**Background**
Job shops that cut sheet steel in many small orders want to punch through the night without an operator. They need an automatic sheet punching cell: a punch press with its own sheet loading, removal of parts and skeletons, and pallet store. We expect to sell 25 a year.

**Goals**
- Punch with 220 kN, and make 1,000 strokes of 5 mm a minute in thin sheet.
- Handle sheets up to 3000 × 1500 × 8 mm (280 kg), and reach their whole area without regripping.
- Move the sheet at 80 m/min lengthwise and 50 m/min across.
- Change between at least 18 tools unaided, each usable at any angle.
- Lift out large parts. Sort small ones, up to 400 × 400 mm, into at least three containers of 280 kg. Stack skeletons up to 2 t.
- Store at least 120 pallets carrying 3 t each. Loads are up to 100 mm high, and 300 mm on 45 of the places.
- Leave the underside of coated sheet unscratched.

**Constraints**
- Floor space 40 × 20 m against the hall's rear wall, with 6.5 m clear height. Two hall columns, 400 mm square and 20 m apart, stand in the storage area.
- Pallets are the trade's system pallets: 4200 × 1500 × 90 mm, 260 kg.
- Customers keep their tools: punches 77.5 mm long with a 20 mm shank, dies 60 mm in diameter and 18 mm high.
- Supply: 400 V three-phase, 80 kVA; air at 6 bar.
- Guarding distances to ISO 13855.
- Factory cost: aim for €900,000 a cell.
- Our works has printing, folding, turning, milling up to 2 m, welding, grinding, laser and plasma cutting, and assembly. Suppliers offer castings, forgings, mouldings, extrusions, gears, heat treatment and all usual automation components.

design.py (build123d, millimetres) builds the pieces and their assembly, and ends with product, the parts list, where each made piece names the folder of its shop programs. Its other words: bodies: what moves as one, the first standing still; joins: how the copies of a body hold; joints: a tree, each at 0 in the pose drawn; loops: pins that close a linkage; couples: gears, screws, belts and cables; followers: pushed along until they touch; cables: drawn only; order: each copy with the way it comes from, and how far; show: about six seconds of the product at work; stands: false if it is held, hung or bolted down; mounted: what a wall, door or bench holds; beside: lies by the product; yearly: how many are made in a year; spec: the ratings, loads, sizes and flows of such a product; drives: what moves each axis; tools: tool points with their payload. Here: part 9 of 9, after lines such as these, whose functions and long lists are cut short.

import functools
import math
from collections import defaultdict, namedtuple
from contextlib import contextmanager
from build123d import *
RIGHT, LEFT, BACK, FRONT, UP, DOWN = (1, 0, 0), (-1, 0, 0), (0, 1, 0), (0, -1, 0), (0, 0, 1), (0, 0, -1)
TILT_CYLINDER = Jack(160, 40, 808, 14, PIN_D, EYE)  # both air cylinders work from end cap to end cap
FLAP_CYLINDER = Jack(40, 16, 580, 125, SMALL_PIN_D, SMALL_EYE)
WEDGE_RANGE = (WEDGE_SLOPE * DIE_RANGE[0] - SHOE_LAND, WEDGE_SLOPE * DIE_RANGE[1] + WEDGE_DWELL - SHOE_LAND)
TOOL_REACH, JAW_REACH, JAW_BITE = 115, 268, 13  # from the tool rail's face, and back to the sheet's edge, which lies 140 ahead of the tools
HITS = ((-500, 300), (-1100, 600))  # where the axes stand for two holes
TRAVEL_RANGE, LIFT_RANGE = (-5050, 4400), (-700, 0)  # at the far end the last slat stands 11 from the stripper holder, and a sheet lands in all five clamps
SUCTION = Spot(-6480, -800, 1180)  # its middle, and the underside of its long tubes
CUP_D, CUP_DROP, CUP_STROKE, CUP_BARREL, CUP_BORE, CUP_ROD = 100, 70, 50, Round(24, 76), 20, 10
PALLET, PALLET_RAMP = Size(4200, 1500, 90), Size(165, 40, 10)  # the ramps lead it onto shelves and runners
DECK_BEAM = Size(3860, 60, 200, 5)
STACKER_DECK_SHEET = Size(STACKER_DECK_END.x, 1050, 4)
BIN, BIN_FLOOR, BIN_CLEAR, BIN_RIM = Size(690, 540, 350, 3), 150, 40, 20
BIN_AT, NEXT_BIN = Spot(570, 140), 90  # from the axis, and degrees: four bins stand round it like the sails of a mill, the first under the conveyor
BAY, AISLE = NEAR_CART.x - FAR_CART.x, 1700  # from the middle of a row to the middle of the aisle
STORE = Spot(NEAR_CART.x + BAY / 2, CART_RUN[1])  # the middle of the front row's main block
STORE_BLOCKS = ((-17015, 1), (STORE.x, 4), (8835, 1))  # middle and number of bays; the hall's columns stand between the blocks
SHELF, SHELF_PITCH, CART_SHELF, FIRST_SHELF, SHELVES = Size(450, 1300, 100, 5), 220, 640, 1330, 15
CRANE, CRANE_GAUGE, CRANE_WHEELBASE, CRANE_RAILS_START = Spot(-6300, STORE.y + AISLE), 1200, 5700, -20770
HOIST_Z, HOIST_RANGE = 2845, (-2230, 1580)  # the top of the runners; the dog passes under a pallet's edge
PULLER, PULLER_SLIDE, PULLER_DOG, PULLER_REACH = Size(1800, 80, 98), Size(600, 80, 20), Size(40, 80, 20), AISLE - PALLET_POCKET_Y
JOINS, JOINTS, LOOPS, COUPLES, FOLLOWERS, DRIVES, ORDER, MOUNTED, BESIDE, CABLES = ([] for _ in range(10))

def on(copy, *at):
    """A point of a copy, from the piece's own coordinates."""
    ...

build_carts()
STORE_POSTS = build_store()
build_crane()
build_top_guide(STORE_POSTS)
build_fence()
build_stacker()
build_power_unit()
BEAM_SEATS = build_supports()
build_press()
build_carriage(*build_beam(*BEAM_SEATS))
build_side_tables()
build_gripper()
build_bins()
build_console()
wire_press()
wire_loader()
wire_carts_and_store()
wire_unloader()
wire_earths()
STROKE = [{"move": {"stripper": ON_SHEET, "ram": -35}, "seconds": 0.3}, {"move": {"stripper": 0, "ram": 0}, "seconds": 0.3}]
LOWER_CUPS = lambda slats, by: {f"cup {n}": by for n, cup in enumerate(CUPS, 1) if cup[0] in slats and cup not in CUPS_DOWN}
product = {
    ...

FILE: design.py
    "joins": JOINS,  # welds are MAG on steel, TIG on stainless steel, aluminium and covers
    "joints": JOINTS,
    "loops": LOOPS,
    "couples": COUPLES,
    "followers": FOLLOWERS,
    "drives": DRIVES,  # racks and gears run open inside the light barriers, which stop every drive
    "tools": [
        {"on": "Clamp body-3", "at": list(on("Clamp body-3", 0, -JAW_REACH, 0)), "payload_kg": 280},
        {"on": "Frame deck-1", "at": list(SUCTION), "payload_kg": 280},
        {"on": "Deck beam-1", "at": list(on("Deck beam-1", 0, PALLET.y / 2, DECK_BEAM.z)), "payload_kg": 3000},
        {"on": "Deck beam-3", "at": list(on("Deck beam-3", 0, PALLET.y / 2, DECK_BEAM.z)), "payload_kg": 3000},
        {"on": "Hoist runner-1", "at": [CRANE.x, CRANE.y, HOIST_Z], "payload_kg": 3260},  # with the pallet
        {"on": "Stacker deck sheet-2", "at": list(on("Stacker deck sheet-2", 0, STACKER_DECK_SHEET.y / 2, STACKER_DECK_SHEET.z)), "payload_kg": 2000},
        {"on": "Bin tub-1", "at": list(on("Bin tub-1", 0, 0, -BIN.wall)), "payload_kg": 280},
    ],
    # Supply rails
    #   400 V 3~, 115 A   transformer, 125 A fuses -> FEEDER -> control cabinet (80 A) and store cabinet (50 A)
    #   560 V link, 60 A  infeed module of each cabinet -> its servo modules; each stop button opens the infeed contactors
    #   24 V, 20 A        supply of each cabinet -> brakes, encoders, valves, barriers, panel; 2 A fuse on each valve board
    #   earth             a bar in each cabinet -> EARTH to each standing frame; what moves is earthed through its motor's cable
    #   air, 6 bar        receiver -> AIR_MAIN -> valve island, cup valves and store cabinet
    #   oil, to 250 bar   tank -> pump set -> servo valve and valve bank -> tank; the cooler has a loop of its own
    # Loads and inputs
    #   X, two Y, punch and die rotation, loader travel and lift: a 25 A servo module with brake output each, in the control
    #       cabinet; one SERVO cable (4 x 4 mm2, brake pair, encoder pair) to each motor's M23 socket
    #   gripper traverse and pull: the same, 32 A, from the store cabinet
    #   crane travel, two hoists, puller: the same, in the crane's cabinet; PUMP_LEAD -> conductor line -> collector -> PUMP_LEAD
    #   carts: store cabinet -> MAINS hybrid cable with bus pair -> reel -> cart box; from its inverter to the gearmotor with brake and
    #       encoder, and from its contactor to the power pack and lowering valve, MAINS;  lift transducer and pallet sensors: its inputs, SIGNAL
    #   stacker: power pack and lowering valve on a contactor in the store cabinet, MAINS;  lift transducer and stack sensor: PLC inputs, SIGNAL
    #   carousel and its push buttons: a 3 A servo module in the control cabinet, MAINS hybrid cable
    #   pump (29 A): a contactor in the control cabinet, PUMP_LEAD;  cooler, slug extractor, both conveyors, chiller: the same, MAINS
    #   servo valve and ram encoder: the ram's axis card, SIGNAL;  tank switches, wedge transducer and flap switches: PLC inputs, SIGNAL
    #   valve bank (stripper, punch clamp, die wedge, sheet clamps, gripper jaws): PLC outputs, SIGNAL
    #   valve island (flap, spray) and spray bar: valve board 1;  six terminals with a valve for each cup, and the sheet sensor: valve board 2; all on RS-485, SIGNAL
    #   gripper tilt: an air valve in the store cabinet;  its switches: PLC inputs, SIGNAL
    #   light barriers and curtain, muting boxes, door locks and stop stations: safety PLC, SIGNAL
    #   panel, stop button and foot switch: safety PLC through the terminal box, SIGNAL
    "cables": CABLES,
    "order": ORDER,
    "stands": False,
    "mounted": MOUNTED,
    "beside": BESIDE,
    "show": [
        {"move": {"press x": HITS[0][0], "press y": HITS[0][1], "loader lift": -115, **LOWER_CUPS((11, 15, 20, 25), -CUP_STROKE), "far cart": 1800, "crane": STORE.x + BAY / 2 - CRANE.x}, "seconds": 1},
        *STROKE,
        {"move": {"press x": HITS[1][0], "press y": HITS[1][1], "punch turn": 90, "die turn": 90, "loader lift": 0,
                  "near cart lift": -20, "far cart lift": 40, "crane hoist": 4 * SHELF_PITCH, "gripper traverse": 560, "stacker lift": -12}, "seconds": 0.9},
        *STROKE,
        {"move": {"press x": 1200, "press y": 0, "die wedge": WEDGE_RANGE[0], "flap stroke": -FLAP_CYLINDER.stroke, "loader travel": TRAVEL_RANGE[1],
                  "near cart": -1000, "crane puller": PULLER_REACH, **LOWER_CUPS((35, 37, 39), -CUP_STROKE), "gripper tilt": TILT_CYLINDER.stroke, "sorter": NEXT_BIN}, "seconds": 1.7},
        {"move": {"press x": 0, "die wedge": 0, "flap stroke": 0, "punch turn": 0, "die turn": 0, "loader travel": 0, "near cart": 0, "far cart": 0,
                  "crane puller": 0, "gripper pull": 1500}, "seconds": 1.7},
    ],
    "spec": {
        "grams": 54_000_000 + 3_500_000 * (2 * sum(count for _, count in STORE_BLOCKS) - 4),
        "volts": 400,
        "watts": 80_000,
        "loads": [{"on": "Die block-1", "newtons": 220_000, "way": list(DOWN)}, {"in": "Head housing-1", "bar": 250}],
    },
}
